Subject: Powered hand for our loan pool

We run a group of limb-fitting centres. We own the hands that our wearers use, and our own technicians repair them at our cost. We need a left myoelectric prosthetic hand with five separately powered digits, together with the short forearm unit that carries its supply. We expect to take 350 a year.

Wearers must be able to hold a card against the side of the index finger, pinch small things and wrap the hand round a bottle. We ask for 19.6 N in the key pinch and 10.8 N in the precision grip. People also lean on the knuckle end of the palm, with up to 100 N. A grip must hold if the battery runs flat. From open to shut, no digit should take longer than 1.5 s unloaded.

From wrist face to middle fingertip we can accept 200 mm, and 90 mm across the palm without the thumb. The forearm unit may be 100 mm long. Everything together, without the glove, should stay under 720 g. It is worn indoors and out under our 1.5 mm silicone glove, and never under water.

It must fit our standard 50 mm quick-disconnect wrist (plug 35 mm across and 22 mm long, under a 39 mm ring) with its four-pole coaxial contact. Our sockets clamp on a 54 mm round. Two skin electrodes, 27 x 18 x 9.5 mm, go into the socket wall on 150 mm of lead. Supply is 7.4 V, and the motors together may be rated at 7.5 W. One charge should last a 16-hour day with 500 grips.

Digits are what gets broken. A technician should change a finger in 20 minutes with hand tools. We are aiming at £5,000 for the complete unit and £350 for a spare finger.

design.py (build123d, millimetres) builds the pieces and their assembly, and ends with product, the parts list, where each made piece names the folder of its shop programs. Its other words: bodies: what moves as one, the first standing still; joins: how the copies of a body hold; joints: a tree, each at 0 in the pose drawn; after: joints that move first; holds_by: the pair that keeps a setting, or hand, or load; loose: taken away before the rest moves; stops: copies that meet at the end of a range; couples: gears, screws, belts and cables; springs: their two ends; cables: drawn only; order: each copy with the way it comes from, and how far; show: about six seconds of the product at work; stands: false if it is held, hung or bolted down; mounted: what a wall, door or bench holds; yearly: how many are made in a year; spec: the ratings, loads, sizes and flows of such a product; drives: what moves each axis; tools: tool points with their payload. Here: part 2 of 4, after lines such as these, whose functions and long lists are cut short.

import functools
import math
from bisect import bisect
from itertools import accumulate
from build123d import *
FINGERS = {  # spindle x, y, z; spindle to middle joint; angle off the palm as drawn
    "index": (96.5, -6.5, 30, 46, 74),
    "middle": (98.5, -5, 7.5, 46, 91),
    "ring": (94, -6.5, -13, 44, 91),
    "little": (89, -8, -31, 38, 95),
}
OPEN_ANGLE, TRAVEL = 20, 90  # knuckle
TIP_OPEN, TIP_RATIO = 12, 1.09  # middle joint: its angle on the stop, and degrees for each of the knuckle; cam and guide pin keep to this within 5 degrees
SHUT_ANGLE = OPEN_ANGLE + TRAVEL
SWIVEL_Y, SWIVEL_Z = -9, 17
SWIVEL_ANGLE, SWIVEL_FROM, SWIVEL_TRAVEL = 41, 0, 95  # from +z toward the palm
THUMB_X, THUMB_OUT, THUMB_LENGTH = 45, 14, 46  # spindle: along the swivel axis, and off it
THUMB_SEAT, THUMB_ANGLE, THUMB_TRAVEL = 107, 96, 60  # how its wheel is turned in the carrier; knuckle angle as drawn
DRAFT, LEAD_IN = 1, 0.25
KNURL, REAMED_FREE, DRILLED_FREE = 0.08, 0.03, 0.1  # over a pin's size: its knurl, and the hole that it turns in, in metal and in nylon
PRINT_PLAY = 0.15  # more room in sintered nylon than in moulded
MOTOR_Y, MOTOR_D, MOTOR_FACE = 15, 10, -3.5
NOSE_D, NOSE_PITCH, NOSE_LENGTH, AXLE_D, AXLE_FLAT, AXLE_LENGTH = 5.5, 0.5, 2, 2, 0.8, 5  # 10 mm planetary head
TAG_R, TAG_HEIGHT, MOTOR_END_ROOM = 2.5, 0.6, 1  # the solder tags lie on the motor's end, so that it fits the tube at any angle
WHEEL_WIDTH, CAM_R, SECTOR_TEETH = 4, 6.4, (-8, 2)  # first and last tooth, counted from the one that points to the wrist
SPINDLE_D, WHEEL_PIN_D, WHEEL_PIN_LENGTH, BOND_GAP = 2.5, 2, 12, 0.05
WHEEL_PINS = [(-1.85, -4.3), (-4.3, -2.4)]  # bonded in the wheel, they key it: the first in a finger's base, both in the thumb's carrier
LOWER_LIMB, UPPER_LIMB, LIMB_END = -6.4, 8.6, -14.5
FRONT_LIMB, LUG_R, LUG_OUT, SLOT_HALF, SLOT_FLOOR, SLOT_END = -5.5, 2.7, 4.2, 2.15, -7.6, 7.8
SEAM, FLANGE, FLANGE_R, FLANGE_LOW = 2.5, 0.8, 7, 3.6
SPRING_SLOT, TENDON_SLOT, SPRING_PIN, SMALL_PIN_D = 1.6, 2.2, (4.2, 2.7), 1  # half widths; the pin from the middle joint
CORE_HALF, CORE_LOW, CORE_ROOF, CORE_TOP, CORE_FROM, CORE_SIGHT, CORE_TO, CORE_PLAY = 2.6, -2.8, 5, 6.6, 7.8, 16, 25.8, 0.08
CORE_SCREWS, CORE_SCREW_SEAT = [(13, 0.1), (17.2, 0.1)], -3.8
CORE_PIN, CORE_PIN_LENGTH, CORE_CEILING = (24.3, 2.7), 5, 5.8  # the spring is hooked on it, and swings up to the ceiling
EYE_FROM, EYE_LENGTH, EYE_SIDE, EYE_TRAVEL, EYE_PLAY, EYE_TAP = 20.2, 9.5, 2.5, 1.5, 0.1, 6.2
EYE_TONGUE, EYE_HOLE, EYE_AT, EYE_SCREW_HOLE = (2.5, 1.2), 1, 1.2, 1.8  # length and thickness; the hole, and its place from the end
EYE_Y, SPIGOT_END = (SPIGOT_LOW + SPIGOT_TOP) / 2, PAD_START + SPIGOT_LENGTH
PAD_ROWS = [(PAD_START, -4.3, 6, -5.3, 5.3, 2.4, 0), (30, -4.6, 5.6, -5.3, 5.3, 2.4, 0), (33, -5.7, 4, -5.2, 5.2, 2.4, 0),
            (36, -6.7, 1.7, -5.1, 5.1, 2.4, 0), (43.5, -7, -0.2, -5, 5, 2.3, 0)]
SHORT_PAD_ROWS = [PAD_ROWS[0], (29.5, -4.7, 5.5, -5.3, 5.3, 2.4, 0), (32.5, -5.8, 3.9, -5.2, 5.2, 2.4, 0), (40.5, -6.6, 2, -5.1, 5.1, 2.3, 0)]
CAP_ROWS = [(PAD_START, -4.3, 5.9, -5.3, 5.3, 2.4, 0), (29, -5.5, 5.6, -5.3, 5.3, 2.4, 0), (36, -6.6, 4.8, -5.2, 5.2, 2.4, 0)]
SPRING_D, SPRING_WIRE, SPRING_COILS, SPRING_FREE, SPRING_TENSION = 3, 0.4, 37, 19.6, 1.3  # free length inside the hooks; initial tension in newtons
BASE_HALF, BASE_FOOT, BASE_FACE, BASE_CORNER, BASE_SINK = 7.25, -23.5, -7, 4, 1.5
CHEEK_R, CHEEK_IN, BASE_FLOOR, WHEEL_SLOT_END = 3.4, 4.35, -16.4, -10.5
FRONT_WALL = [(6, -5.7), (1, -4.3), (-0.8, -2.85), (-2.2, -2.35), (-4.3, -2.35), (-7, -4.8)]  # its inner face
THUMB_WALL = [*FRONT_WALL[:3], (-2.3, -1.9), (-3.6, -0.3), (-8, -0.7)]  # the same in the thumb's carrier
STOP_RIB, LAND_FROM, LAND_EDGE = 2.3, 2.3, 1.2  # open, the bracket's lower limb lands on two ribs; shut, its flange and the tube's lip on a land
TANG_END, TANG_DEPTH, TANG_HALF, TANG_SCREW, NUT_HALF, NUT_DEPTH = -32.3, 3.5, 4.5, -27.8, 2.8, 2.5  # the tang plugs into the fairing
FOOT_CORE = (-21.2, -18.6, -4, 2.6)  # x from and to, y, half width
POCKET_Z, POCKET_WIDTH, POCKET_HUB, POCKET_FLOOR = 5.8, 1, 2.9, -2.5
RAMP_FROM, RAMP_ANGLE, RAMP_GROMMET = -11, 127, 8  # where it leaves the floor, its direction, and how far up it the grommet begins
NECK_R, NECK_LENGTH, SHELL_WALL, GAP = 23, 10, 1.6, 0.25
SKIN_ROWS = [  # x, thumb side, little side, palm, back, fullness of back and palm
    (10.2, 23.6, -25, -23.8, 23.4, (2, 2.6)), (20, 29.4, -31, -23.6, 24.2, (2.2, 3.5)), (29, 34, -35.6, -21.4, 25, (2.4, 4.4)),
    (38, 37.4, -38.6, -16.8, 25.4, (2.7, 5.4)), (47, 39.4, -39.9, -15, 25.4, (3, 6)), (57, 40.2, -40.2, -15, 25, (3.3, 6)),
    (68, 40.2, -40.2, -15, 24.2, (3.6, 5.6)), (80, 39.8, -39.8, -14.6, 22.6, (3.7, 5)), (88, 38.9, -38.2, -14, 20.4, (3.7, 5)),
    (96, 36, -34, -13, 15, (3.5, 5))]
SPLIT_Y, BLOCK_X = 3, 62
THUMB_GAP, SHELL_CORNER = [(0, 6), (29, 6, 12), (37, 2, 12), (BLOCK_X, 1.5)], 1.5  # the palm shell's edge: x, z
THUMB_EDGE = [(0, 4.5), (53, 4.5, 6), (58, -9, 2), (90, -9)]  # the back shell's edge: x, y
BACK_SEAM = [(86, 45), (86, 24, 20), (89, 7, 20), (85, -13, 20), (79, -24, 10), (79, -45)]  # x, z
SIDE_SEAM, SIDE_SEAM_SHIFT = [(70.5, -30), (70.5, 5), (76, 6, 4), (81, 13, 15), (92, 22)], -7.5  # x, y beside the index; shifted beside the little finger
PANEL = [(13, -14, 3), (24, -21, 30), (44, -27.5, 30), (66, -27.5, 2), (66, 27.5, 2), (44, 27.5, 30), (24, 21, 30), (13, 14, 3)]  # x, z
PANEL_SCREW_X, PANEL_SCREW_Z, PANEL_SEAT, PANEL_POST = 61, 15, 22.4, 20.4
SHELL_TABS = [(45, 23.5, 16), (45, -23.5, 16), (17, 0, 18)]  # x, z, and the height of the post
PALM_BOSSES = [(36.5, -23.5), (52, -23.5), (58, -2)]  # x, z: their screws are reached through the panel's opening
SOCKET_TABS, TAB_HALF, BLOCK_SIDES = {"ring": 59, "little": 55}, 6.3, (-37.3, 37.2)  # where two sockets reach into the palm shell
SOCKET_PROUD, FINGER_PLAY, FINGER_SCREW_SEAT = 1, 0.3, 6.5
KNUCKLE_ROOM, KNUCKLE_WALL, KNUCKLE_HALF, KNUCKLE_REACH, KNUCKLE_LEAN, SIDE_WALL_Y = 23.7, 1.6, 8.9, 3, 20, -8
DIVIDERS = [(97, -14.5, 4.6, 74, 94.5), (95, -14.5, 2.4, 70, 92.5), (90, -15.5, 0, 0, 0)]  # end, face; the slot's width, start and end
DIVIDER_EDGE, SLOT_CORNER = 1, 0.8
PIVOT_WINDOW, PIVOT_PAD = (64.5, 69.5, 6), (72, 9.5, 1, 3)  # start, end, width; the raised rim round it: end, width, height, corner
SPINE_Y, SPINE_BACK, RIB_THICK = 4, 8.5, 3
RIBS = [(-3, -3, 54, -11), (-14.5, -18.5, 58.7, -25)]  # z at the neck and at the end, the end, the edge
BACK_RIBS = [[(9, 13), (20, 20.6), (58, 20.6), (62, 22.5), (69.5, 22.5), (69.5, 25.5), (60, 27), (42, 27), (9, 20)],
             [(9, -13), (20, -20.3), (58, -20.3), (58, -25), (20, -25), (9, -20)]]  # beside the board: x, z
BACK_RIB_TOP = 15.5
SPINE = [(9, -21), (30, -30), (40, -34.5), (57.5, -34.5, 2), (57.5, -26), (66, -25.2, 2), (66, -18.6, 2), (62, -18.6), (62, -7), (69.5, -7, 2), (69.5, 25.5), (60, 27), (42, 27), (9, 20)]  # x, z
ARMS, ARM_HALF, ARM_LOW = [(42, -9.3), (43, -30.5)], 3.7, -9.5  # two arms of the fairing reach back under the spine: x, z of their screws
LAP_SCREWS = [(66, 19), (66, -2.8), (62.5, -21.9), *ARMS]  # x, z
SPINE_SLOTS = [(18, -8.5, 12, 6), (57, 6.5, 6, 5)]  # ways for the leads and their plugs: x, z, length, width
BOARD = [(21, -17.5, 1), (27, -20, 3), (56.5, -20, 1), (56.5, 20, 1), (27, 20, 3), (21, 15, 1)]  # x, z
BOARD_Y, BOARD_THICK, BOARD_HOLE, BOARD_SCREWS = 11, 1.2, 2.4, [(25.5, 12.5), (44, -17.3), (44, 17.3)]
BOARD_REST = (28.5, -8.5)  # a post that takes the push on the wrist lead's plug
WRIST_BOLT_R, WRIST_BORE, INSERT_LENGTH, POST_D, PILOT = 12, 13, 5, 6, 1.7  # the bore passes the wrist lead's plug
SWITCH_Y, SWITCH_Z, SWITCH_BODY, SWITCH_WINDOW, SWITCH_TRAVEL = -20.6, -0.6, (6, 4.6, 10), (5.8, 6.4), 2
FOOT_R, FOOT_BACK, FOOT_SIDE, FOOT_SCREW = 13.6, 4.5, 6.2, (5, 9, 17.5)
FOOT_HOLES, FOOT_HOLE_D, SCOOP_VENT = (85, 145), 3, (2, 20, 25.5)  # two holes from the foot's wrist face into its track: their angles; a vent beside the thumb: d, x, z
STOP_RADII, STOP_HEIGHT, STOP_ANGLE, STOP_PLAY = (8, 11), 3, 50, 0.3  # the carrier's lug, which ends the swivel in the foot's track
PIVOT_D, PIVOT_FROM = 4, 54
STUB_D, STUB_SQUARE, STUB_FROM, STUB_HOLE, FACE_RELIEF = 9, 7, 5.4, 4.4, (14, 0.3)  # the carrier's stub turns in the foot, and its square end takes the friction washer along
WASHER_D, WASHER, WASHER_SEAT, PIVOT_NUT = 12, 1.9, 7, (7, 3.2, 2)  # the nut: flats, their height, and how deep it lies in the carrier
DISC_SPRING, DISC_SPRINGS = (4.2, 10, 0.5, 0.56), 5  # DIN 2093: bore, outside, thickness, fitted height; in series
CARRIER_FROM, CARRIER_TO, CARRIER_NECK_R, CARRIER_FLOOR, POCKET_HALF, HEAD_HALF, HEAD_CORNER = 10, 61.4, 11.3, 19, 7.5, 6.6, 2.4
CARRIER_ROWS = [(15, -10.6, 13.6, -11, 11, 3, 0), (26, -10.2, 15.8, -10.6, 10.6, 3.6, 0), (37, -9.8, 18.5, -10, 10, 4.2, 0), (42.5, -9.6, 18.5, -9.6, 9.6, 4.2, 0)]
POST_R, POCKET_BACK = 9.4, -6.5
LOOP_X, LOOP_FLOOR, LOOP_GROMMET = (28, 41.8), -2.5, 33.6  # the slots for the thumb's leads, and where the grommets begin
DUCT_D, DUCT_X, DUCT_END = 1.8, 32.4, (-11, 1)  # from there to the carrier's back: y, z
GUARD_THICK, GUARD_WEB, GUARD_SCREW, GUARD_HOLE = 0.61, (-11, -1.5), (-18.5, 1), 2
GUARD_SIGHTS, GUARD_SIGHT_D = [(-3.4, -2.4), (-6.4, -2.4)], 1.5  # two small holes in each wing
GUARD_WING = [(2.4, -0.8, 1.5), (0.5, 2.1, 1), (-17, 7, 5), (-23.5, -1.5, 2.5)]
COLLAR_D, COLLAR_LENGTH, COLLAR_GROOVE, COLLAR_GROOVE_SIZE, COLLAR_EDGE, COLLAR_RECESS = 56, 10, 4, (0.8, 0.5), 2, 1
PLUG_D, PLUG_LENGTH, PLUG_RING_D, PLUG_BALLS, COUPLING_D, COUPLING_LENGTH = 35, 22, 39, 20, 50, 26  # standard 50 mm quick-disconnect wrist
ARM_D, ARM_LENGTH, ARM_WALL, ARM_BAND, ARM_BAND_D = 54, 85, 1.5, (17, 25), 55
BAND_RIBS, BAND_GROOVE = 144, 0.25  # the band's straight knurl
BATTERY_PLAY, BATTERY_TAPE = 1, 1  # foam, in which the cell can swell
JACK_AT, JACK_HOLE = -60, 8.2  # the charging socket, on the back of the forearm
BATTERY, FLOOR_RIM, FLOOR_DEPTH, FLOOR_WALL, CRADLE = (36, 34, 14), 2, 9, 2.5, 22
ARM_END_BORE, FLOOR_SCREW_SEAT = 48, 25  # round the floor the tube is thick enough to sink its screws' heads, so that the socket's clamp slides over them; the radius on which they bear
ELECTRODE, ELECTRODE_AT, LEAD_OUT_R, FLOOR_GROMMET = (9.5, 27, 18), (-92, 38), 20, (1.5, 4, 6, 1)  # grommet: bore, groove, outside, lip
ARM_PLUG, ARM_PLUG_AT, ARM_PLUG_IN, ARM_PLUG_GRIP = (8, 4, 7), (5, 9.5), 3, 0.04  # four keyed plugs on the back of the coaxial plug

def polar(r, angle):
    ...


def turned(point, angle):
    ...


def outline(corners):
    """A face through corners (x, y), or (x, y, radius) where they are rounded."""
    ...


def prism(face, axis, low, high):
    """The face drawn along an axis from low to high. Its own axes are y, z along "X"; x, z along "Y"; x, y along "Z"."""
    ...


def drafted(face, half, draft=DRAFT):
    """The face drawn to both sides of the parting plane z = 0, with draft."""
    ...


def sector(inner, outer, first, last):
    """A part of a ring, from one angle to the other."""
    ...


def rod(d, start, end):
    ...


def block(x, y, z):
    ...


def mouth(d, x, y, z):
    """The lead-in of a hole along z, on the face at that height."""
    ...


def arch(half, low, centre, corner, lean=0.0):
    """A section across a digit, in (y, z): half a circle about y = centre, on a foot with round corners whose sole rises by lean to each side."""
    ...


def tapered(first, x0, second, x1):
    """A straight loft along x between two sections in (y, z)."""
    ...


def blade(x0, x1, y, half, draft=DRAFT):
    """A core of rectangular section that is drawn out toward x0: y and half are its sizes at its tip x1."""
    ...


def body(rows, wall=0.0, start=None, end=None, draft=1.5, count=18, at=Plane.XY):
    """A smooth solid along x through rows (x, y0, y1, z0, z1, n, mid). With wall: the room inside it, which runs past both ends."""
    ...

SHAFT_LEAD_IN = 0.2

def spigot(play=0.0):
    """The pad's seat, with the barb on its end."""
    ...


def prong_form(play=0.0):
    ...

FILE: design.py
def core_form():
    side = outline([(CORE_FROM, CORE_LOW + 2), (CORE_FROM + 4.5, CORE_LOW), (CORE_TO, CORE_LOW, 1), (CORE_TO, CORE_ROOF, 1), (CORE_SIGHT, CORE_ROOF), (CORE_SIGHT, CORE_TOP), (CORE_FROM, CORE_TOP + 0.2)])
    with BuildPart() as form:
        add(drafted(side, CORE_HALF, 0.5))
        with Locations(*CORE_SCREWS):
            Hole(0.85)
        with Locations(CORE_PIN):
            Hole(SMALL_PIN_D / 2)
    return form.part


def core_slot():
    """The room for spring, tendon and eye, drawn out toward the joint."""
    side = outline([(CORE_FROM - 1, CORE_LOW - 1), (CORE_TO + 1, CORE_LOW - 0.8), (CORE_TO + 1, CORE_ROOF + 0.1), (CORE_SIGHT, CORE_ROOF + 0.2), (CORE_FROM - 1, CORE_CEILING + 0.1)])
    with BuildPart() as slot:
        add(blade(CORE_FROM - 1, CORE_TO + 1, (CORE_LOW - 2, CORE_TOP), SPRING_SLOT - 0.05, 0.55))
        add(prism(side, "Z", -CORE_HALF, CORE_HALF), mode=Mode.INTERSECT)
    return slot.part


def make_tip_core():
    with BuildPart() as core:
        add(core_form())
        add(core_slot(), mode=Mode.SUBTRACT)
    return core.part


def make_tendon_eye():
    """The origin is on its axis, at the tongue's end."""
    length, thick = EYE_TONGUE
    with BuildPart() as eye:
        with BuildSketch(Plane.YZ):
            Rectangle(EYE_SIDE, EYE_SIDE)
        extrude(amount=EYE_LENGTH)
        for z in (thick / 2, -thick / 2 - 1):
            add(block((0, length), (-2, 2), (z, z + 1)), mode=Mode.SUBTRACT)
        with Locations((EYE_AT, 0)):
            Hole(EYE_HOLE / 2)
        for way in (0, 180):
            add(Rot(way, 0, 0) * mouth(EYE_HOLE, EYE_AT, 0, thick / 2) & block((0, length), (-2, 2), (-2, 2)), mode=Mode.SUBTRACT)
        for size, depth in ((1.6, EYE_TAP), (1.25, EYE_TAP + 0.6)):
            add(rod(size, (EYE_LENGTH - depth, 0, 0), (EYE_LENGTH, 0, 0)), mode=Mode.SUBTRACT)
    return eye.part


def pad_form(rows):
    return body(rows, end=(5, "dome"), count=20)


def pad_socket(rows):
    """For the link's spigot, and in a finger for its prong and the head of the tendon's screw."""
    with BuildPart() as socket:
        add(spigot(0.02))
        if rows != CAP_ROWS:
            add(prong_form(0.02))
            add(Solid.make_cone(1.6, 1.55, 2.7, Plane((SPIGOT_END - 1, EYE_Y, 0), z_dir=(1, 0, 0))))
    return socket.part


def pad(rows):
    with BuildPart() as piece:
        add(pad_form(rows))
        add(pad_socket(rows), mode=Mode.SUBTRACT)
    return piece.part


def make_tip_pad():
    return pad(PAD_ROWS)


def make_little_pad():
    return pad(SHORT_PAD_ROWS)


def make_thumb_cap():
    return pad(CAP_ROWS)


HOOKS = 2 * SMALL_PIN_D  # a spring is drawn between its two pins, and its hooks reach so much further, round both


def spring_ends(flex):
    """The return spring from the tube's pin to the core's, in the tip link, with the middle joint at that angle."""
    near, far = Vector(turned(SPRING_PIN, flex)), Vector(CORE_PIN)
    step = (far - near).normalized() * SMALL_PIN_D / 2
    return near + step, far - step


def tip_angle(knuckle):
    return TIP_OPEN + TIP_RATIO * (knuckle - OPEN_ANGLE)


def spring(flex):
    a, b = spring_ends(flex)
    with BuildPart() as coil:
        Cylinder(SPRING_D / 2, (b - a).length, align=(Align.CENTER, Align.CENTER, Align.MIN))
        Hole(SPRING_D / 2 - SPRING_WIRE)
    return coil.part


# ================================================================ finger base
def cheek_line(knuckle, x=None, y=None, r=CHEEK_R):
    """A point of the base on the line y = r of the digit, at that knuckle angle."""
    ny, nx = polar(1, knuckle)
    return ((r - ny * y) / nx, y) if x is None else (x, (r - nx * x) / ny)


def base_side(open_angle, foot, r=CHEEK_R):
    """The cheek: clear of the hood when the digit is open, round the spindle, and the land on which the digit stops when it is shut."""
    middle = (open_angle + SHUT_ANGLE) / 2
    nose = polar(r / math.cos(math.radians(SHUT_ANGLE - middle)), 90 - middle)
    land = [(*cheek_line(SHUT_ANGLE, y=BASE_FACE, r=FLANGE_LOW), LAND_EDGE), turned((LAND_FROM, FLANGE_LOW), -SHUT_ANGLE), turned((0.5, r), -SHUT_ANGLE)]
    return outline([(foot, BASE_FACE), *land, (*nose, r), cheek_line(open_angle, x=foot, r=r)])


def stop_rib(open_angle):
    """Seen along the spindle: what lies under the bracket's lower limb when the digit is open."""
    near, far = WHEEL_SLOT_END - 0.3, BASE_FLOOR - 1.5
    return outline([(near + 0.1, BASE_FACE + 1), cheek_line(open_angle, x=near, r=LOWER_LIMB), cheek_line(open_angle, x=far, r=LOWER_LIMB), (far, BASE_FACE + 1)])


def waisted(x, y, half):
    """A block along y that is widest on the parting plane y = 0."""
    lean = math.tan(math.radians(DRAFT))
    plan = lambda k: outline([(x[0] + k, k - half, 1), (x[1], k - half), (x[1], half - k), (x[0] + k, half - k, 1)])
    return Solid.make_loft([Plane.XZ.offset(-at_y) * plan(abs(at_y) * lean).face().outer_wire() for at_y in (y[0], 0, y[1])], ruled=True)


def base_form():
    lean = math.tan(math.radians(0.55))
    across = outline([(BASE_FACE, -BASE_HALF + 7 * lean, BASE_CORNER), (0, -BASE_HALF), (14, -BASE_HALF + 14 * lean),
                      (14, BASE_HALF - 14 * lean), (0, BASE_HALF), (BASE_FACE, BASE_HALF - 7 * lean, BASE_CORNER)])
    with BuildPart() as form:
        extrude(base_side(OPEN_ANGLE, BASE_FOOT), 8, both=True)
        add(prism(across, "X", BASE_FOOT, 5), mode=Mode.INTERSECT)
        add(prism(outline([(BASE_FOOT, 0), (BASE_FOOT + 14 * lean, 14), (BASE_FOOT - 1, 14), (BASE_FOOT - 1, -14), (BASE_FOOT + 14 * lean, -14)]), "Z", -8, 8), mode=Mode.SUBTRACT)
        add(waisted((TANG_END, BASE_FOOT + 1), (-TANG_DEPTH, TANG_DEPTH), TANG_HALF))
    return form.part


def gear_room(back, wall, play=0.0):
    """Between the cheeks: the room in which bracket and worm swing, the pads beside the lugs, and the wheel's slot. Printed, it has play in place of draft."""
    lean = 0 if play else math.tan(math.radians(0.55))
    side = outline([*((x, y - play) for x, y in wall), (BASE_FLOOR - play, wall[-1][1] - play), (BASE_FLOOR - play - 0.2, back), (wall[0][0], back)])
    widening = lambda half, y: outline([(y, -half), (back, -half - (back - y) * lean), (back, half + (back - y) * lean), (y, half)])
    with BuildPart() as room:
        extrude(side, 8, both=True)
        add(prism(widening(CHEEK_IN + play, -6), "X", -20, 8), mode=Mode.INTERSECT)
        for z in () if play else (LUG_OUT + 0.1, -LUG_OUT - 2.1):
            add(prism(outline([(-2.4, -6), (2.4, -6), (2.3, 2.3, 2.2), (-2.3, 2.3, 2.2)]), "Z", z, z + 2), mode=Mode.SUBTRACT)
        add(prism(widening(WHEEL_WIDTH / 2 + 0.1 + play, BASE_FACE - 0.5), "X", WHEEL_SLOT_END, 6))
    return room.part


def upright(x, y, z):
    """A core that is drawn out toward the back: x and z are its sizes at its tip y."""
    return Rot(0, 0, -90) * Pos(0, 0, (z[0] + z[1]) / 2) * blade(-15, -y, x, (z[1] - z[0]) / 2, 0.55)


def on_ramp(run, lift=0.0):
    """A point so far up the ramp in a cheek's slot, and so far above it."""
    x, y = turned((run, -lift), RAMP_ANGLE)
    return (RAMP_FROM + x, POCKET_FLOOR + y)


def lead_pocket(side):
    """The slot in one cheek, drawn out toward the back."""
    back, lean = 14, math.tan(math.radians(0.5))
    end = on_ramp((back - POCKET_FLOOR) / math.sin(math.radians(RAMP_ANGLE)))
    floor = outline([(CHEEK_R, back), (CHEEK_R, POCKET_HUB), (-POCKET_HUB, POCKET_HUB, POCKET_HUB), (-POCKET_HUB, POCKET_FLOOR, 2), (RAMP_FROM, POCKET_FLOOR, 4), end])
    low, top = POCKET_WIDTH / 2, POCKET_WIDTH / 2 + (back - POCKET_FLOOR) * lean
    walls = outline([(POCKET_FLOOR, -low), (back, -top), (back, top), (POCKET_FLOOR, low)])
    return Pos(0, 0, side * POCKET_Z) * (prism(floor, "Z", -2, 2) & prism(walls, "X", BASE_FOOT - 1, CHEEK_R))


def base_cores():
    """From the back: the gears' room between its two stop ribs, the hollow of the foot, and the slots in which the leads are laid."""
    low, high, floor, half = FOOT_CORE
    with BuildPart() as cores:
        add(gear_room(14, FRONT_WALL))
        for side in (1, -1):
            rib = outline([(-7, side * (STOP_RIB - 0.07)), (0, side * STOP_RIB), (0, side * BASE_HALF), (-7, side * BASE_HALF)])
            add(prism(stop_rib(OPEN_ANGLE), "Z", -8, 8) & prism(rib, "X", -20, 0), mode=Mode.SUBTRACT)
        for side in (1, -1):
            add(lead_pocket(side))
        add(upright((low, high), floor, (-half, half)))
    return cores.part


def nut_room():
    """From the palm side of the tang: the nut's hexagon, and the hole for the finger's screw."""
    with BuildPart() as room:
        with BuildSketch(Plane.XZ.offset(TANG_DEPTH - NUT_DEPTH)):
            with Locations((TANG_SCREW, 0)):
                RegularPolygon(NUT_HALF, 6, major_radius=False, rotation=30)
        extrude(amount=NUT_DEPTH, taper=-DRAFT)
        add(rod(3.2, (TANG_SCREW, -TANG_DEPTH, 0), (TANG_SCREW, TANG_DEPTH, 0)))
    return room.part


BASE_HOLES = [(0, 0, SPINDLE_D), (*WHEEL_PINS[0], WHEEL_PIN_D)]  # drilled after moulding


def make_finger_base():
    with BuildPart() as base:
        add(base_form())
        add(base_cores(), mode=Mode.SUBTRACT)
        add(nut_room(), mode=Mode.SUBTRACT)
        for x, y, d in BASE_HOLES:
            with Locations((x, y)):
                Hole(d / 2)
        add(mouth(SPINDLE_D, 0, 0, BASE_HALF), mode=Mode.SUBTRACT)
    return base.part


# ================================================================ palm
ACROSS = Plane((0, 0, 0), x_dir=(1, 0, 0), z_dir=(0, 1, 0))
WRIST_BOLTS = [polar(WRIST_BOLT_R, 90 * k) for k in range(4)]  # y, z; the second lies in the thumb foot


@functools.cache
def skin(wall=0.0):
    return body([(x, -thumb, -little, palm, back, n, 0) for x, thumb, little, palm, back, n in SKIN_ROWS], wall, draft=0, count=16, at=ACROSS)


def post(d, x, z, low, high):
    return rod(d, (x, low, z), (x, high, z))


def knuckle_zone(gap=0.0):
    """All that lies beyond the seam between the shells and the knuckle fairing."""
    moved = lambda line, by, up=0: [(c[0] + by, c[1] + up, *c[2:]) for c in line]
    with BuildPart() as zone:
        add(prism(outline([*moved(BACK_SEAM, -gap), (130, -45), (130, 45)]), "Y", -30, 40))
        for shift, z in ((0, (22, 45)), (SIDE_SEAM_SHIFT, (-45, -24))):
            add(prism(outline([*moved(SIDE_SEAM, shift - gap, gap), (120, SIDE_SEAM[-1][1] + gap), (120, SIDE_SEAM[0][1] + gap)]), "Z", *z))
    return zone.part


def panel_zone(gap=0.0):
    with BuildSketch() as plan:
        add(outline(PANEL))
        if gap:
            offset(amount=gap)
    return prism(plan.sketch, "Y", 10, 40)

def make_back_shell():
    with BuildPart() as tabs:
        for x, z, y in SHELL_TABS:
            way = (0, math.copysign(1, z)) if z else (-1, 0)
            reach = lambda a, b, at, w: sorted((at + w * a, at + w * b)) if w else (at - 3.5, at + 3.5)
            add(block(reach(-3, 6.5, x, way[0]), (y, y + 2), reach(-3, 6.5, z, way[1])))
            add(block(reach(2.8, 6.5, x, way[0]), (y, 30), reach(2.8, 6.5, z, way[1])))
        scoop = [(x, z + 0.4) for x, z in (SPINE[-1], SPINE[-2], (THUMB_EDGE[2][0], SPINE[-2][1]))]
        add(prism(outline([*scoop, (scoop[-1][0], 45), (scoop[0][0], 45)]), "Y", THUMB_EDGE[0][1] + 0.3, THUMB_EDGE[0][1] + 0.3 + SHELL_WALL))
        add(skin(SHELL_WALL / 2), mode=Mode.INTERSECT)
        add(block((SKIN_ROWS[0][0], 90), (0, 40), (-50, 50)), mode=Mode.INTERSECT)
    with BuildPart() as shell:
        add(skin())
        add(skin(SHELL_WALL), mode=Mode.SUBTRACT)
        add(prism(outline([*THUMB_EDGE, (THUMB_EDGE[-1][0], -40), (0, -40)]), "Z", 0, 50), mode=Mode.SUBTRACT)
        add(block((0, 100), (-40, SPLIT_Y + GAP / 2), (-50, 0.5)), mode=Mode.SUBTRACT)
        add(knuckle_zone(GAP), mode=Mode.SUBTRACT)
        add(tabs.part)
        add(post(*SCOOP_VENT, SPINE_Y, THUMB_EDGE[0][1] + 2), mode=Mode.SUBTRACT)
        add(panel_zone(GAP).cut(skin(SHELL_WALL + GAP)), mode=Mode.SUBTRACT)
        for x, z, y in SHELL_TABS:
            add(post(2.5, x, z, y - 1, y + 2.1), mode=Mode.SUBTRACT)
    return shell.part


def make_back_panel():
    with BuildPart() as panel:
        add(skin())
        add(panel_zone(), mode=Mode.INTERSECT)
        add(skin(SHELL_WALL), mode=Mode.SUBTRACT)
        for z in (PANEL_SCREW_Z, -PANEL_SCREW_Z):
            add(post(7.4, PANEL_SCREW_X, z, PANEL_POST, PANEL_SEAT + 1.1))
            add(post(4.7, PANEL_SCREW_X, z, PANEL_SEAT, 30), mode=Mode.SUBTRACT)
            add(post(2.5, PANEL_SCREW_X, z, PANEL_POST, 30), mode=Mode.SUBTRACT)
    return panel.part


def tab_plan(name, gap=0.0):
    z, half, x = FINGERS[name][2], TAB_HALF + gap, SOCKET_TABS[name] - gap
    return outline([(x, z - half, 2.2 + gap), (BLOCK_X + 3, z - half), (BLOCK_X + 3, z + half), (x, z + half, 2.2 + gap)])


def make_palm_shell():
    with BuildSketch() as plan:
        add(outline([*THUMB_GAP[:-1], (BLOCK_X - GAP, THUMB_GAP[-1][1]), (BLOCK_X - GAP, -50), (0, -50)]))
        for name in SOCKET_TABS:
            add(tab_plan(name, GAP), mode=Mode.SUBTRACT)
        offset(amount=-SHELL_CORNER)
        offset(amount=SHELL_CORNER)
    with BuildPart() as bosses:
        for x, z in PALM_BOSSES:
            add(post(POST_D, x, z, -30, SPINE_Y))
        add(skin(SHELL_WALL / 2), mode=Mode.INTERSECT)
    with BuildPart() as shell:
        add(skin())
        add(skin(SHELL_WALL), mode=Mode.SUBTRACT)
        add(prism(plan.sketch, "Y", -40, SPLIT_Y - GAP / 2), mode=Mode.INTERSECT)
        add(bosses.part)
        for x, z in PALM_BOSSES:
            add(post(PILOT, x, z, SPINE_Y - 10, SPINE_Y), mode=Mode.SUBTRACT)
    return shell.part


def knuckle_cowl(half, radius, low, lean):
    """Round the swing of a finger's hood: straight, then curving in."""
    with BuildPart() as cowl:
        add(prism(arch(half, low, radius - half, 0.4), "X", -36, 0))
        with BuildSketch(Plane.YZ):
            add(arch(half, -1, radius - half, 0.4))
            with Locations((0.5, 0)):
                Rectangle(5, 30, align=(Align.MAX, Align.CENTER), mode=Mode.SUBTRACT)
        revolve(axis=Axis((0, 0, 0), (0, 0, -1)), revolution_arc=lean)
    return cowl.part


def socket_section(name):
    _, y, z, *_ = FINGERS[name]
    half, face, corner = BASE_HALF + SOCKET_PROUD, y + BASE_FACE - SOCKET_PROUD, BASE_CORNER + SOCKET_PROUD
    return outline([(face, z - half, corner), (SPINE_Y, z - half), (SPINE_Y, z + half), (face, z + half, corner)])


def tang_pocket(more=0.0):
    """Across the pocket for a base's tang, which its screw draws against the roof."""
    low, top, half = -TANG_DEPTH - PRINT_PLAY - more, TANG_DEPTH + more, TANG_HALF + GAP + more
    return outline([(low, -half), (top, -half), (top, half), (low, half)])


def window(start, stop, middle, width, corner=SLOT_CORNER):
    """An opening in the palm's face, in (x, z)."""
    return outline([(x, middle + side * width / 2, corner) for x, side in ((start, -1), (stop, -1), (stop, 1), (start, 1))])


def divider(end, face, low, high):
    """The wall between two fingers, with its edges rounded toward the palm and the fingertips."""
    with BuildPart() as wall:
        add(prism(outline([(BLOCK_X, face), (end, face, 2.5), (end, 11), (76, 11), (71, SPINE_Y), (BLOCK_X, SPINE_Y)]), "Z", low, high))
        fillet([e for e in wall.edges() if e.center().X > BLOCK_X + 1 and e.center().Y < SPINE_Y - 1 and abs(e.center().Z - (low + high) / 2) > 0.1], DIVIDER_EDGE)
    return wall.part


def pivot_pad(z):
    """The raised rim round the window in which the thumb's pivot pin shows."""
    (end, width, height, corner), face = PIVOT_PAD, DIVIDERS[0][1]
    with BuildPart() as pad:
        add(prism(outline([(BLOCK_X, z - width / 2), (end, z - width / 2, corner), (end, z + width / 2, corner), (BLOCK_X, z + width / 2)]), "Y", face - height, SWIVEL_Y))
        fillet([e for e in pad.edges().group_by(Axis.Y)[0] if e.center().X > BLOCK_X + 1], SLOT_CORNER)
    return pad.part


def make_knuckle_fairing():
    """Sockets for the four bases, the slotted dividers between them, the cowls over the knuckles and the thumb's upper bearing."""
    half, places = BASE_HALF + FINGER_PLAY, [f[:3] for f in FINGERS.values()]
    with BuildPart() as cowls:
        add(skin())
        add(prism(outline([*[(c[0] + 8, *c[1:]) for c in BACK_SEAM], (70, -45), (70, 45)]), "Y", 2, 40), mode=Mode.INTERSECT)
        add(block((0, 120), (0, 40), (places[-1][2], places[0][2])), mode=Mode.INTERSECT)
        for x, y, z in places:
            add(Pos(x + KNUCKLE_REACH, y, z) * knuckle_cowl(KNUCKLE_HALF, KNUCKLE_ROOM + KNUCKLE_WALL, min(SIDE_WALL_Y - y, -1), KNUCKLE_LEAN))
        add(knuckle_zone(), mode=Mode.INTERSECT)
    with BuildPart() as fairing:
        add(cowls.part)
        for name, (x, *_) in FINGERS.items():
            add(prism(socket_section(name), "X", BLOCK_X, x + BASE_FOOT + BASE_SINK))
        for name, x in SOCKET_TABS.items():
            add(prism(socket_section(name), "X", x, BLOCK_X) & prism(tab_plan(name), "Y", -20, 20))
        add(block((SOCKET_TABS["ring"], BLOCK_X), (-11, SPINE_Y), (places[3][2], places[2][2])))
        for x, z in ARMS:
            side = outline([(x - 4, SPINE_Y), (x - 4, SPINE_Y - 9, 1), (x + 10, ARM_LOW), (BLOCK_X, ARM_LOW), (BLOCK_X, SPINE_Y)])
            add(prism(side, "Z", z - ARM_HALF, z + ARM_HALF))
        add(block((0, SIDE_SEAM[0][0]), (-20, 20), (BLOCK_SIDES[1], 50)), mode=Mode.SUBTRACT)
        add(block((0, SIDE_SEAM[0][0] + SIDE_SEAM_SHIFT + 2), (SPLIT_Y - GAP, 20), (-50, BLOCK_SIDES[0])), mode=Mode.SUBTRACT)
        for (end, face, slot, start, stop), above, below in zip(DIVIDERS, places, places[1:]):
            low, high = below[2] + half, above[2] - half
            add(divider(end, face, low, high))
            add(block((BLOCK_X, 66), (face + 1.1, SPINE_Y), (low - 4, high + 4)))
            if slot:
                add(prism(window(start, stop, (low + high) / 2, slot), "Y", face - 1, face + 14), mode=Mode.SUBTRACT)
        window_z = (places[0][2] + places[1][2]) / 2
        add(pivot_pad(window_z))
        for x, y, z in places:
            at, floor = Pos(x, y, z), BASE_FOOT + BASE_SINK
            room = Pos(KNUCKLE_REACH, 0) * knuckle_cowl(half, KNUCKLE_ROOM, -14, KNUCKLE_LEAN + 10) & block((floor, 30), (-20, 40), (-10, 10))
            add(at * room, mode=Mode.SUBTRACT)
            add(at * Pos(KNUCKLE_REACH, 0) * prism(outline([(-1, 0), polar(40, 90 - KNUCKLE_LEAN - 2), (30, -14), (-1, -14)]), "Z", -half, half), mode=Mode.SUBTRACT)
            recess = outline([(BASE_FACE - FINGER_PLAY, -half, BASE_CORNER + FINGER_PLAY), (15, -half), (15, half), (BASE_FACE - FINGER_PLAY, half, BASE_CORNER + FINGER_PLAY)])
            add(at * prism(recess, "X", BASE_FOOT, floor + 1), mode=Mode.SUBTRACT)
            add(at * block((-33, floor + 1), (SPINE_Y - y, KNUCKLE_ROOM + 3), (-half, half)), mode=Mode.SUBTRACT)
            add(at * prism(tang_pocket(), "X", TANG_END - FINGER_PLAY, BASE_FOOT), mode=Mode.SUBTRACT)
            add(at * tapered(tang_pocket(), BASE_FOOT - 0.5, tang_pocket(0.5), BASE_FOOT), mode=Mode.SUBTRACT)
            add(at * post(6.2, TANG_SCREW, 0, FINGER_SCREW_SEAT, SPINE_Y - y), mode=Mode.SUBTRACT)
            add(at * post(3.4, TANG_SCREW, 0, -TANG_DEPTH - 1, FINGER_SCREW_SEAT), mode=Mode.SUBTRACT)
        for x, z in LAP_SCREWS:
            add(post(4, x, z, SPINE_Y - INSERT_LENGTH - 1.5, SPINE_Y), mode=Mode.SUBTRACT)
        start, stop, width = PIVOT_WINDOW
        add(prism(window(start, stop, window_z, width), "Y", -20, SWIVEL_Y + 3), mode=Mode.SUBTRACT)
        add(rod(PIVOT_D + DRILLED_FREE, (BLOCK_X, SWIVEL_Y, SWIVEL_Z), (stop + 3, SWIVEL_Y, SWIVEL_Z)), mode=Mode.SUBTRACT)
    return fairing.part


def make_chassis():
    """The neck, and the ribbed spine that carries fairing, board and shells."""
    posts = [*((x, z, BOARD_Y) for x, z in BOARD_SCREWS), *SHELL_TABS, *((PANEL_SCREW_X, z, PANEL_POST) for z in (PANEL_SCREW_Z, -PANEL_SCREW_Z))]
    with BuildPart() as spine:
        add(prism(outline(SPINE), "Y", SPINE_Y, SPINE_BACK))
        for first, last, end, edge in RIBS:
            half = RIB_THICK / 2
            add(prism(outline([(NECK_LENGTH - 1, first - half), (end, last - half), (end, last + half), (NECK_LENGTH - 1, first + half)]), "Y", edge, SPINE_Y))
        for plan in BACK_RIBS:
            add(prism(outline(plan), "Y", SPINE_BACK, BACK_RIB_TOP))
        add(skin(SHELL_WALL + 0.4), mode=Mode.INTERSECT)
        for x, z, length, width in SPINE_SLOTS:
            add(prism(outline([(x + i * length / 2, z + k * width / 2, 2) for i, k in ((-1, -1), (1, -1), (1, 1), (-1, 1))]), "Y", 0, SPINE_BACK), mode=Mode.SUBTRACT)
        add(block((NECK_LENGTH, 19), (-7, SPINE_Y), (RIBS[0][0] - 2, RIBS[0][0] + 2)), mode=Mode.SUBTRACT)
    length, depth, width = SWITCH_BODY
    with BuildPart() as chassis:
        add(rod(2 * NECK_R, (0, 0, 0), (NECK_LENGTH, 0, 0)))
        add(block((0, NECK_LENGTH), (-30, FOOT_BACK), (FOOT_SIDE, 30)), mode=Mode.SUBTRACT)
        add(spine.part & block((NECK_LENGTH, 80), (-30, 30), (-40, 40)))
        for x, z, top in posts:
            add(post(POST_D, x, z, SPINE_Y, top))
            add(post(PILOT, x, z, max(top - 8, SPINE_Y - 1), top), mode=Mode.SUBTRACT)
        add(post(POST_D / 2, *BOARD_REST, SPINE_Y, BOARD_Y))
        for d, holes in ((3.4, LAP_SCREWS), (2.5, PALM_BOSSES)):
            for x, z in holes:
                add(post(d, x, z, SPINE_Y, SPINE_BACK), mode=Mode.SUBTRACT)
        for x, z in (*LAP_SCREWS, *PALM_BOSSES):
            add(post(6.2 if (x, z) in LAP_SCREWS else 4.8, x, z, SPINE_BACK, BACK_RIB_TOP), mode=Mode.SUBTRACT)
        for x, _, z, *_ in FINGERS.values():
            add(post(6.2, x + TANG_SCREW, z, SPINE_Y, PANEL_POST), mode=Mode.SUBTRACT)
        add(rod(WRIST_BORE, (0, 0, 0), (NECK_LENGTH, 0, 0)), mode=Mode.SUBTRACT)
        for y, z in (WRIST_BOLTS[0], *WRIST_BOLTS[2:]):
            add(rod(4, (0, y, z), (8.2, y, z)), mode=Mode.SUBTRACT)
        x, seat, z = FOOT_SCREW
        add(post(3.4, x, z, FOOT_BACK, seat), mode=Mode.SUBTRACT)
        add(post(6.2, x, z, seat, 30), mode=Mode.SUBTRACT)
        across = lambda size: (SWITCH_Z - size / 2, SWITCH_Z + size / 2)
        add(block((0, length + 0.1), (SWITCH_Y - 0.1, SWITCH_Y + depth + 0.1), across(width + 0.2)), mode=Mode.SUBTRACT)
        add(block((0, SWITCH_WINDOW[0]), (-30, SWITCH_Y), across(SWITCH_WINDOW[1])), mode=Mode.SUBTRACT)
        add(block((0, NECK_LENGTH), (SWITCH_Y + 1.2, SWITCH_Y + depth - 0.6), across(6)), mode=Mode.SUBTRACT)
    return chassis.part


def make_thumb_foot():
    axis = lambda x: (x, SWIVEL_Y, SWIVEL_Z)
    plan = outline([(FOOT_BACK, FOOT_SIDE), (FOOT_BACK, SWIVEL_Z + FOOT_R, FOOT_R - 0.6), (SWIVEL_Y - FOOT_R - 0.6, SWIVEL_Z + FOOT_R, FOOT_R - 0.6), (-22.1, FOOT_SIDE)])
    first = 90 + SWIVEL_FROM - STOP_ANGLE / 2
    track = Pos(SWIVEL_Y, SWIVEL_Z) * sector(STOP_RADII[0] - STOP_PLAY, STOP_RADII[1] + STOP_PLAY, first, first + SWIVEL_TRAVEL + STOP_ANGLE)
    with BuildPart() as foot:
        add(prism(plan, "X", 0, NECK_LENGTH))
        fillet([e for e in foot.edges() if abs(e.center().X - NECK_LENGTH / 2) > 1 and e.center().Z > FOOT_SIDE + 0.1], 1)
        add(rod(STUB_D + 2 * PRINT_PLAY, axis(0), axis(NECK_LENGTH)), mode=Mode.SUBTRACT)
        add(rod(WASHER_D + 2 * GAP, axis(0), axis(WASHER_SEAT)), mode=Mode.SUBTRACT)
        add(rod(FACE_RELIEF[0], axis(NECK_LENGTH - FACE_RELIEF[1]), axis(NECK_LENGTH)), mode=Mode.SUBTRACT)
        add(prism(track, "X", NECK_LENGTH - STOP_HEIGHT - STOP_PLAY, NECK_LENGTH), mode=Mode.SUBTRACT)
        with BuildSketch(Plane.YZ):
            with Locations(*[Pos(SWIVEL_Y, SWIVEL_Z) * Pos(*polar(sum(STOP_RADII) / 2, angle)) for angle in FOOT_HOLES]):
                Circle(FOOT_HOLE_D / 2)
        extrude(amount=NECK_LENGTH, mode=Mode.SUBTRACT)
        add(rod(4, (0, *WRIST_BOLTS[1]), (8.2, *WRIST_BOLTS[1])), mode=Mode.SUBTRACT)
        add(post(4, FOOT_SCREW[0], FOOT_SCREW[2], FOOT_BACK - INSERT_LENGTH - 1.5, FOOT_BACK), mode=Mode.SUBTRACT)
    return foot.part


def washer_hole():
    half = STUB_SQUARE / 2 + 0.1
    return outline([(i * half, k * half, 0.5) for i, k in ((-1, -1), (1, -1), (1, 1), (-1, 1))])


def make_friction_washer():
    """Turns with the thumb's carrier, so that no friction reaches springs, screw or nut."""
    with BuildPart() as washer:
        with BuildSketch():
            Circle(WASHER_D / 2)
            add(washer_hole(), mode=Mode.SUBTRACT)
        extrude(amount=WASHER)
    return washer.part


SEAT = Pos(THUMB_X, THUMB_OUT) * Rot(0, 0, THUMB_SEAT)  # the thumb's wheel in the carrier, placed as a finger base is
THUMB_OPEN = SHUT_ANGLE - THUMB_TRAVEL
CARRIER_HOLES = [*BASE_HOLES, (*WHEEL_PINS[1], WHEEL_PIN_D)]


def make_thumb_carrier():
    axis = lambda x: (x, 0, 0)
    across = outline([(BASE_FACE, -HEAD_HALF, HEAD_CORNER), (40, -HEAD_HALF), (40, HEAD_HALF), (BASE_FACE, HEAD_HALF, HEAD_CORNER)])
    cheek = CHEEK_R - PRINT_PLAY
    swing = SEAT * prism(outline([cheek_line(THUMB_OPEN, x=-30, r=cheek), cheek_line(THUMB_OPEN, x=8, r=cheek), (30, 0), (30, 45), (-30, 45)]), "Z", -POCKET_HALF, POCKET_HALF)
    with BuildPart() as head:
        add(SEAT * (prism(base_side(THUMB_OPEN, -26, cheek), "Z", -8, 8) & prism(across, "X", -26, 6)))
        add(block((50, CARRIER_TO), (-POST_R, 3.5), (-HEAD_HALF, HEAD_HALF)))
        add(prism(outline([(-POST_R, -HEAD_HALF, 5), (30, -HEAD_HALF), (30, HEAD_HALF), (-POST_R, HEAD_HALF, 5)]), "X", 38, CARRIER_TO), mode=Mode.INTERSECT)
    with BuildPart() as stub:
        add(rod(STUB_D, axis(STUB_FROM), axis(CARRIER_FROM)))
        chamfer(stub.edges().group_by(Axis.X)[0], 0.4)
        with BuildSketch(Plane.YZ.offset(WASHER_SEAT + 0.5)):
            Circle(STUB_D)
            Rectangle(STUB_SQUARE, STUB_SQUARE, mode=Mode.SUBTRACT)
        extrude(amount=-WASHER_SEAT, mode=Mode.SUBTRACT)
    with BuildPart() as carrier:
        add(body(CARRIER_ROWS, draft=0, count=8))
        add(rod(2 * CARRIER_NECK_R, axis(CARRIER_FROM), axis(CARRIER_ROWS[0][0])))
        add(block((CARRIER_ROWS[-1][0] - 5, 50), (12.5, 30), (-12, 12)) & prism(outline([(38, 19.5), (43, 14), (43, 19.5)]), "Z", -12, 12), mode=Mode.SUBTRACT)
        add(head.part)
        add(prism(sector(*STOP_RADII, -STOP_ANGLE / 2, STOP_ANGLE / 2), "X", CARRIER_FROM - STOP_HEIGHT, CARRIER_FROM))
        add(swing & prism(outline([(CARRIER_FLOOR, POCKET_BACK, 2), (60, POCKET_BACK), (60, 30), (CARRIER_FLOOR, 30)]), "Z", -10, 10), mode=Mode.SUBTRACT)
        add(SEAT * gear_room(10, THUMB_WALL, PRINT_PLAY), mode=Mode.SUBTRACT)
        add(SEAT * (rod(2 * (PRINT_PLAY - BASE_FLOOR), (0, 0, -CHEEK_IN - PRINT_PLAY), (0, 0, CHEEK_IN + PRINT_PLAY)) & block((-20, 20), (4, 20), (-8, 8))), mode=Mode.SUBTRACT)
        for side in (1, -1):
            add(SEAT * prism(stop_rib(THUMB_OPEN), "Z", *sorted((side * STOP_RIB, side * (CHEEK_IN + 0.6)))))
            z, half = side * POCKET_Z, (POCKET_WIDTH + 0.1) / 2
            add(prism(outline([(LOOP_X[0], LOOP_FLOOR), (LOOP_X[1], LOOP_FLOOR, 4), (LOOP_X[1], 20), (LOOP_X[0], 20)]), "Z", z - half, z + half), mode=Mode.SUBTRACT)
            add(rod(DUCT_D, (DUCT_X, LOOP_FLOOR + 1, z), (DUCT_X, DUCT_END[0], side * DUCT_END[1])), mode=Mode.SUBTRACT)
        for x, y, d in (*CARRIER_HOLES, (*GUARD_SCREW, 1.25)):
            add(SEAT * rod(d, (x, y, -8), (x, y, 8)), mode=Mode.SUBTRACT)
        add(SEAT * mouth(SPINDLE_D, 0, 0, HEAD_HALF), mode=Mode.SUBTRACT)
        add(stub.part)
        add(rod(STUB_HOLE, axis(STUB_FROM), axis(CARRIER_FLOOR)), mode=Mode.SUBTRACT)
        with BuildSketch(Plane.YZ.offset(CARRIER_FLOOR)):
            RegularPolygon(PIVOT_NUT[0] / 2 + 0.1, 6, major_radius=False)
        extrude(amount=-PIVOT_NUT[2], mode=Mode.SUBTRACT)
        add(rod(PIVOT_D, axis(PIVOT_FROM), axis(CARRIER_TO)), mode=Mode.SUBTRACT)
    return carrier.part


GUARD_BEND_Y = BASE_FACE + HEAD_CORNER


def guard_wing():
    return [(GUARD_WEB[1], GUARD_BEND_Y), *GUARD_WING, (GUARD_WEB[0], GUARD_BEND_Y)]


def make_thumb_guard():
    """A stainless saddle over the thumb's knuckle; it also shuts in the spindle and the wheel's two pins."""
    saddle = lambda k: outline([(BASE_FACE - k, -HEAD_HALF - k, HEAD_CORNER + k), (10 - k, -HEAD_HALF - k), (10 - k, HEAD_HALF + k), (BASE_FACE - k, HEAD_HALF + k, HEAD_CORNER + k)])
    with BuildPart() as guard:
        add(prism(saddle(GUARD_THICK), "X", -30, 10))
        add(prism(saddle(0), "X", -30, 10), mode=Mode.SUBTRACT)
        add(prism(outline([(GUARD_WEB[1], -10), *guard_wing(), (GUARD_WEB[0], -10)]), "Z", -10, 10), mode=Mode.INTERSECT)
        with Locations(GUARD_SCREW):
            Hole(GUARD_HOLE / 2)
        with Locations(*GUARD_SIGHTS):
            Hole(GUARD_SIGHT_D / 2)
    return guard.part


def make_control_board():
    with BuildPart() as board:
        extrude(outline([(x, -z, r) for x, z, r in BOARD]), BOARD_THICK, dir=(0, 0, 1))
        with Locations(*[(x, -z) for x, z in BOARD_SCREWS]):
            Hole(BOARD_HOLE / 2)
    return board.part


# ================================================================ wrist and forearm: axis z, which points to the hand
def turning(profile):
    with BuildPart() as piece:
        with BuildSketch(Plane.XZ):
            add(outline(profile))
        revolve(axis=Axis.Z)
    return piece.part


COLLAR_RECESS_D = PLUG_RING_D + 0.1
PLUG_FACE, ARM_FACE = COLLAR_RECESS - COLLAR_LENGTH, -COLLAR_LENGTH - 0.3
PLUG_END, PLUG_SEAT, BALL_ROW, COAX_D, COAX_PIN, COAX_SOCKET_D = PLUG_FACE - PLUG_LENGTH, -28, -25, 32, 6, 12
ARM_END, COUPLING_END = ARM_FACE - ARM_LENGTH, ARM_FACE - COUPLING_LENGTH
ARM_BORE, FLOOR_SCREW_AT, COAX_BACK = ARM_D - 2 * ARM_WALL, ARM_END + 5, COUPLING_END - 3


def make_wrist_collar():
    with BuildPart() as collar:
        with BuildSketch(Plane.XZ):
            add(outline([(WRIST_BORE / 2, 0), (COLLAR_D / 2, 0, COLLAR_EDGE), (COLLAR_D / 2, -COLLAR_LENGTH), (COLLAR_RECESS_D / 2, -COLLAR_LENGTH),
                         (COLLAR_RECESS_D / 2, PLUG_FACE), (WRIST_BORE / 2, PLUG_FACE)]))
            with Locations((COLLAR_D / 2, COLLAR_GROOVE - COLLAR_LENGTH)):
                Rectangle(2 * COLLAR_GROOVE_SIZE[1], COLLAR_GROOVE_SIZE[0], mode=Mode.SUBTRACT)
        revolve(axis=Axis.Z)
        with PolarLocations(WRIST_BOLT_R, 4):
            Hole(1.7)
    return collar.part


def make_wrist_plug():
    with BuildPart() as plug:
        add(turning([(COAX_SOCKET_D / 2, PLUG_FACE), (PLUG_RING_D / 2, PLUG_FACE), (PLUG_RING_D / 2, PLUG_FACE - 6), (PLUG_D / 2, PLUG_FACE - 8), (PLUG_D / 2, PLUG_END + 0.8),
                     (PLUG_D / 2 - 0.8, PLUG_END), (COAX_SOCKET_D / 2, PLUG_END)]))
        with Locations((0, 0, BALL_ROW)), PolarLocations(PLUG_D / 2 - 0.4, PLUG_BALLS, 9):
            Sphere(1.3, rotation=(0, 90, 0))
        for x, y in WRIST_BOLTS:
            add(rod(3.3, (x, y, PLUG_END), (x, y, PLUG_FACE)), mode=Mode.SUBTRACT)
            add(rod(6, (x, y, PLUG_END), (x, y, PLUG_SEAT)), mode=Mode.SUBTRACT)
    return plug.part


def make_wrist_coupling():
    r = PLUG_D / 2 + 0.04
    return turning([(PLUG_RING_D / 2 + 0.2, ARM_FACE), (COUPLING_D / 2, ARM_FACE), (COUPLING_D / 2, COUPLING_END + 0.5), (COUPLING_D / 2 - 0.5, COUPLING_END), (COAX_D / 2, COUPLING_END),
                    (COAX_D / 2, PLUG_END - 0.05), (r, PLUG_END - 0.05), (r, BALL_ROW - 1.3), (r + 0.9, BALL_ROW - 0.8), (r + 0.9, BALL_ROW + 0.8), (r, BALL_ROW + 1.3),
                    (r, PLUG_FACE - 8.2), (PLUG_RING_D / 2 + 0.2, PLUG_FACE - 6.2)])


ARM_PLUGS = [(i * ARM_PLUG_AT[0], k * ARM_PLUG_AT[1]) for k in (1, -1) for i in (1, -1)]  # charging socket, one electrode, battery, the other electrode


def plug_section(play=0.0):
    """One corner is cut off, so that it goes in one way only."""
    x, y = ARM_PLUG[0] / 2 + play, ARM_PLUG[1] / 2 + play
    return outline([(-x, -y), (x, -y), (x, y - 1.2), (x - 1.2, y), (-x, y)])


def make_coaxial_plug():
    r = (COAX_D - BOND_GAP) / 2
    with BuildPart() as plug:
        add(turning([(0, COAX_BACK), (r, COAX_BACK), (r, PLUG_END - 1), (COAX_PIN / 2, PLUG_END - 1), (COAX_PIN / 2, PLUG_END + 13), (COAX_PIN / 2 - 0.5, PLUG_END + 13.5), (0, PLUG_END + 13.5)]))
        for x, y in ARM_PLUGS:
            add(Pos(x, y) * prism(plug_section(), "Z", COAX_BACK, COAX_BACK + ARM_PLUG_IN), mode=Mode.SUBTRACT)
    return plug.part


def make_arm_plug():
    with BuildPart() as plug:
        extrude(plug_section(ARM_PLUG_GRIP / 2), ARM_PLUG[2], dir=(0, 0, -1))
    return plug.part


def make_coaxial_socket():
    r, outside = COAX_PIN / 2 + 0.02, (COAX_SOCKET_D - BOND_GAP) / 2
    return turning([(0, PLUG_FACE), (outside, PLUG_FACE), (outside, PLUG_END), (r, PLUG_END), (r, PLUG_END + 14), (0, PLUG_END + 14)])


BAND_FROM, BAND_TO = ARM_FACE - ARM_BAND[0], ARM_FACE - ARM_BAND[1]
ARM_OUTSIDE = [(ARM_D / 2 - 0.4, ARM_FACE), (ARM_D / 2, ARM_FACE - 0.4), (ARM_D / 2, BAND_FROM + 0.5), (ARM_BAND_D / 2, BAND_FROM), (ARM_BAND_D / 2, BAND_TO),
               (ARM_D / 2, BAND_TO - 0.5), (ARM_D / 2, ARM_END + 0.4), (ARM_D / 2 - 0.4, ARM_END)]
ARM_SEAT, ARM_SHOULDER = COUPLING_D + 0.1, 48


def make_forearm_tube():
    inside = [(ARM_END_BORE / 2, ARM_END), (ARM_END_BORE / 2, FLOOR_FRONT), (ARM_BORE / 2, FLOOR_FRONT + 1.5), (ARM_BORE / 2, COUPLING_END - 2), (ARM_SHOULDER / 2, COUPLING_END - 2), (ARM_SHOULDER / 2, COUPLING_END), (ARM_SEAT / 2, COUPLING_END), (ARM_SEAT / 2, ARM_FACE)]
    with BuildPart() as arm:
        add(turning([*ARM_OUTSIDE, *inside]))
        with BuildSketch(Plane.XY.offset(BAND_TO - 0.5)):
            with PolarLocations(ARM_BAND_D / 2 - BAND_GROOVE, BAND_RIBS):
                Polygon((0, 0), (2 * BAND_GROOVE, -2 * BAND_GROOVE), (2 * BAND_GROOVE, 2 * BAND_GROOVE), align=None)
        extrude(amount=BAND_FROM - BAND_TO + 1, mode=Mode.SUBTRACT)
        add(rod(2.5, (-40, 0, FLOOR_SCREW_AT), (40, 0, FLOOR_SCREW_AT)), mode=Mode.SUBTRACT)
        for side in (1, -1):
            add(rod(4.7, (side * FLOOR_SCREW_SEAT, 0, FLOOR_SCREW_AT), (side * 40, 0, FLOOR_SCREW_AT)), mode=Mode.SUBTRACT)
        add(rod(JACK_HOLE, (0, 0, JACK_AT), (0, 40, JACK_AT)), mode=Mode.SUBTRACT)
    return arm.part


FLOOR_BACK, FLOOR_FRONT = ARM_END - FLOOR_RIM, ARM_END + FLOOR_DEPTH

def make_socket_floor():
    """Shuts the tube toward the wearer's socket; it holds the battery, and lets the electrodes' leads out through two open notches."""
    r = ARM_END_BORE / 2 - 0.15
    with BuildPart() as floor:
        add(turning([(0, FLOOR_BACK), (ARM_D / 2, FLOOR_BACK, 1), (ARM_D / 2, ARM_END), (r, ARM_END), (r, FLOOR_FRONT - 0.8), (r - 0.8, FLOOR_FRONT), (0, FLOOR_FRONT)]))
        with BuildSketch(Plane.XY.offset(FLOOR_FRONT)):
            for more, mode in ((BATTERY_PLAY + SHELL_WALL, Mode.ADD), (BATTERY_PLAY, Mode.SUBTRACT)):
                RectangleRounded(BATTERY[1] + 2 * more, BATTERY[2] + 2 * more, 2 + more, mode=mode)
        extrude(amount=CRADLE)
        with BuildSketch(Plane.XY.offset(FLOOR_BACK)):
            Circle(r - FLOOR_WALL)
            with Locations((r, 0), (-r, 0)):
                RectangleRounded(16, POST_D + 1, 2, mode=Mode.SUBTRACT)
        extrude(amount=FLOOR_FRONT - FLOOR_WALL - FLOOR_BACK, mode=Mode.SUBTRACT)
        for width, top in ((FLOOR_GROMMET[1], FLOOR_FRONT), (FLOOR_GROMMET[2] + 1, FLOOR_FRONT - FLOOR_WALL)):
            with BuildSketch(Plane.XY.offset(FLOOR_BACK)):
                with PolarLocations(LEAD_OUT_R + 5, 2, 90):
                    SlotCenterToCenter(10, width)
            extrude(amount=top - FLOOR_BACK, mode=Mode.SUBTRACT)
        for side in (1, -1):
            add(rod(PILOT, (side * 30, 0, FLOOR_SCREW_AT), (side * 17, 0, FLOOR_SCREW_AT)), mode=Mode.SUBTRACT)
    return floor.part


# ================================================================ bought parts
def slab(length, width, height, corner):
    with BuildPart() as piece:
        with BuildSketch():
            RectangleRounded(length, width, corner)
        extrude(amount=height)
    return piece.part


def gearmotor(length):
    """The origin is on the face of the planetary head; the body lies along +z, with two solder tags on its end face."""
    with BuildPart() as motor:
        add(turning([(AXLE_D / 2 + 0.02, -NOSE_LENGTH), (NOSE_D / 2, -NOSE_LENGTH), (NOSE_D / 2, 0), (MOTOR_D / 2, 0), (MOTOR_D / 2, length - 0.4),
                     (MOTOR_D / 2 - 0.4, length), (0, length), (0, 3.05), (AXLE_D / 2 + 0.02, 3.05)]))
        for side in (1, -1):
            add(rod(1.2, (0, side * TAG_R, length), (0, side * TAG_R, length + TAG_HEIGHT)))
    return motor.part


def make_motor_axle():
    with BuildPart() as axle:
        add(rod(AXLE_D, (0, 0, -AXLE_LENGTH + 0.3), (0, 0, 3)))
        chamfer(axle.edges().group_by(Axis.Z)[0], SHAFT_LEAD_IN)
        add(block((AXLE_FLAT, 2), (-2, 2), (-AXLE_LENGTH, -NOSE_LENGTH - 0.1)), mode=Mode.SUBTRACT)
    return axle.part


def make_switch():
    length, depth, width = SWITCH_BODY
    with BuildPart() as switch:
        add(block((0, length), (0, depth), (-width / 2, width / 2)))
        add(block((1.2, length - 1), (0, 2), (-1.7 - SWITCH_TRAVEL / 2, 1.7 + SWITCH_TRAVEL / 2)), mode=Mode.SUBTRACT)
    return switch.part


def make_switch_slider():
    return block((1.25, SWITCH_BODY[0] - 1.05), (-2.2, 1.95), (-1.7, 1.7))


def screw(d, length, head_d, head_height, kind):
    """kind: "cap" (ISO 4762), "button" (ISO 7380), "pan" (ISO 7045) or "tapping" (pan head, pointed)."""
    r, h = head_d / 2, head_height
    crown = {"cap": [(r, 0.9 * h), (0.9 * r, h)], "button": [(r, 0.15 * h), (0.9 * r, 0.4 * h), (0.7 * r, 0.75 * h), (0.42 * r, h)]}.get(kind, [(r, 0.45 * h), (0.88 * r, 0.75 * h), (0.62 * r, h)])
    tip = [(0.1 * d, -length), (d / 2, 0.8 * d - length)] if kind == "tapping" else [(0.38 * d, -length), (d / 2, 0.12 * d - length)]
    with BuildPart() as piece:
        add(turning([(0, -length), *tip, (d / 2, 0), (r, 0), *crown, (0, h)]))
        with BuildSketch(Plane.XY.offset(h)):
            if kind in ("cap", "button"):
                RegularPolygon(d * (5 / 12 if kind == "cap" else 1 / 3), 6, major_radius=False)
            else:
                Rectangle(1.05 * d, 0.25 * d)
                Rectangle(0.25 * d, 1.05 * d)
        extrude(amount=-0.6 * h, mode=Mode.SUBTRACT)
    return piece.part


def knurled_pin(d, length, knurl):
    """Hardened, with a straight knurl at its upper end, which bites into the nylon."""
    r, top, edge = d / 2, (d + KNURL) / 2, 0.1 * d
    return turning([(0, 0), (r - edge, 0), (r, edge), (r, length - knurl - KNURL), (top, length - knurl), (top, length - edge), (r - edge, length), (0, length)])


def make_disc_spring():
    bore, outside, thick, height = DISC_SPRING
    return turning([(bore / 2, 0), (outside / 2, height - thick), (outside / 2, height), (bore / 2, thick)])


def make_battery_wrap():
    with BuildPart() as wrap:
        with BuildSketch():
            for more, mode in ((BATTERY_PLAY, Mode.ADD), (0, Mode.SUBTRACT)):
                RectangleRounded(BATTERY[1] + 2 * more, BATTERY[2] + 2 * more, 2 + more, mode=mode)
        extrude(amount=CRADLE)
    return wrap.part


def make_floor_grommet():
    bore, groove, outside, lip = FLOOR_GROMMET
    return turning([(bore / 2, lip), (outside / 2, lip), (outside / 2, 0), (groove / 2, 0), (groove / 2, -FLOOR_WALL), (outside / 2, -FLOOR_WALL),
                    (outside / 2, -FLOOR_WALL - lip), (bore / 2, -FLOOR_WALL - lip)])


def make_charging_socket():
    """Panel socket 5.5 x 2.1, with an M8 x 1 thread."""
    return turning([(0, -13), (3.25, -13), (3.25, -8), (4, -8), (4, 0), (5, 0), (5, 2), (2.85, 2), (2.85, -7), (1, -7), (1, 0.5), (0, 0.5)])


def ring(bore, outside, low, high):
    return turning([(bore / 2, low), (outside / 2, low), (outside / 2, high), (bore / 2, high)])


def nut(d=3, flats=5.5, height=2.4, domed=False):
    """ISO 4032 or ISO 4035, or DIN 1587 with the dome."""
    with BuildPart() as piece:
        with BuildSketch():
            RegularPolygon(flats / 2, 6, major_radius=False)
        extrude(amount=height)
        if domed:
            add(turning([(0, height), (flats / 2 - 0.25, height), (flats / 2 - 0.25, 2 * d, flats / 2 - 0.5), (0, 2 * d)]))
        Cylinder(d / 2, 1.2 * d, align=(Align.CENTER, Align.CENTER, Align.MIN), mode=Mode.SUBTRACT)
    return piece.part
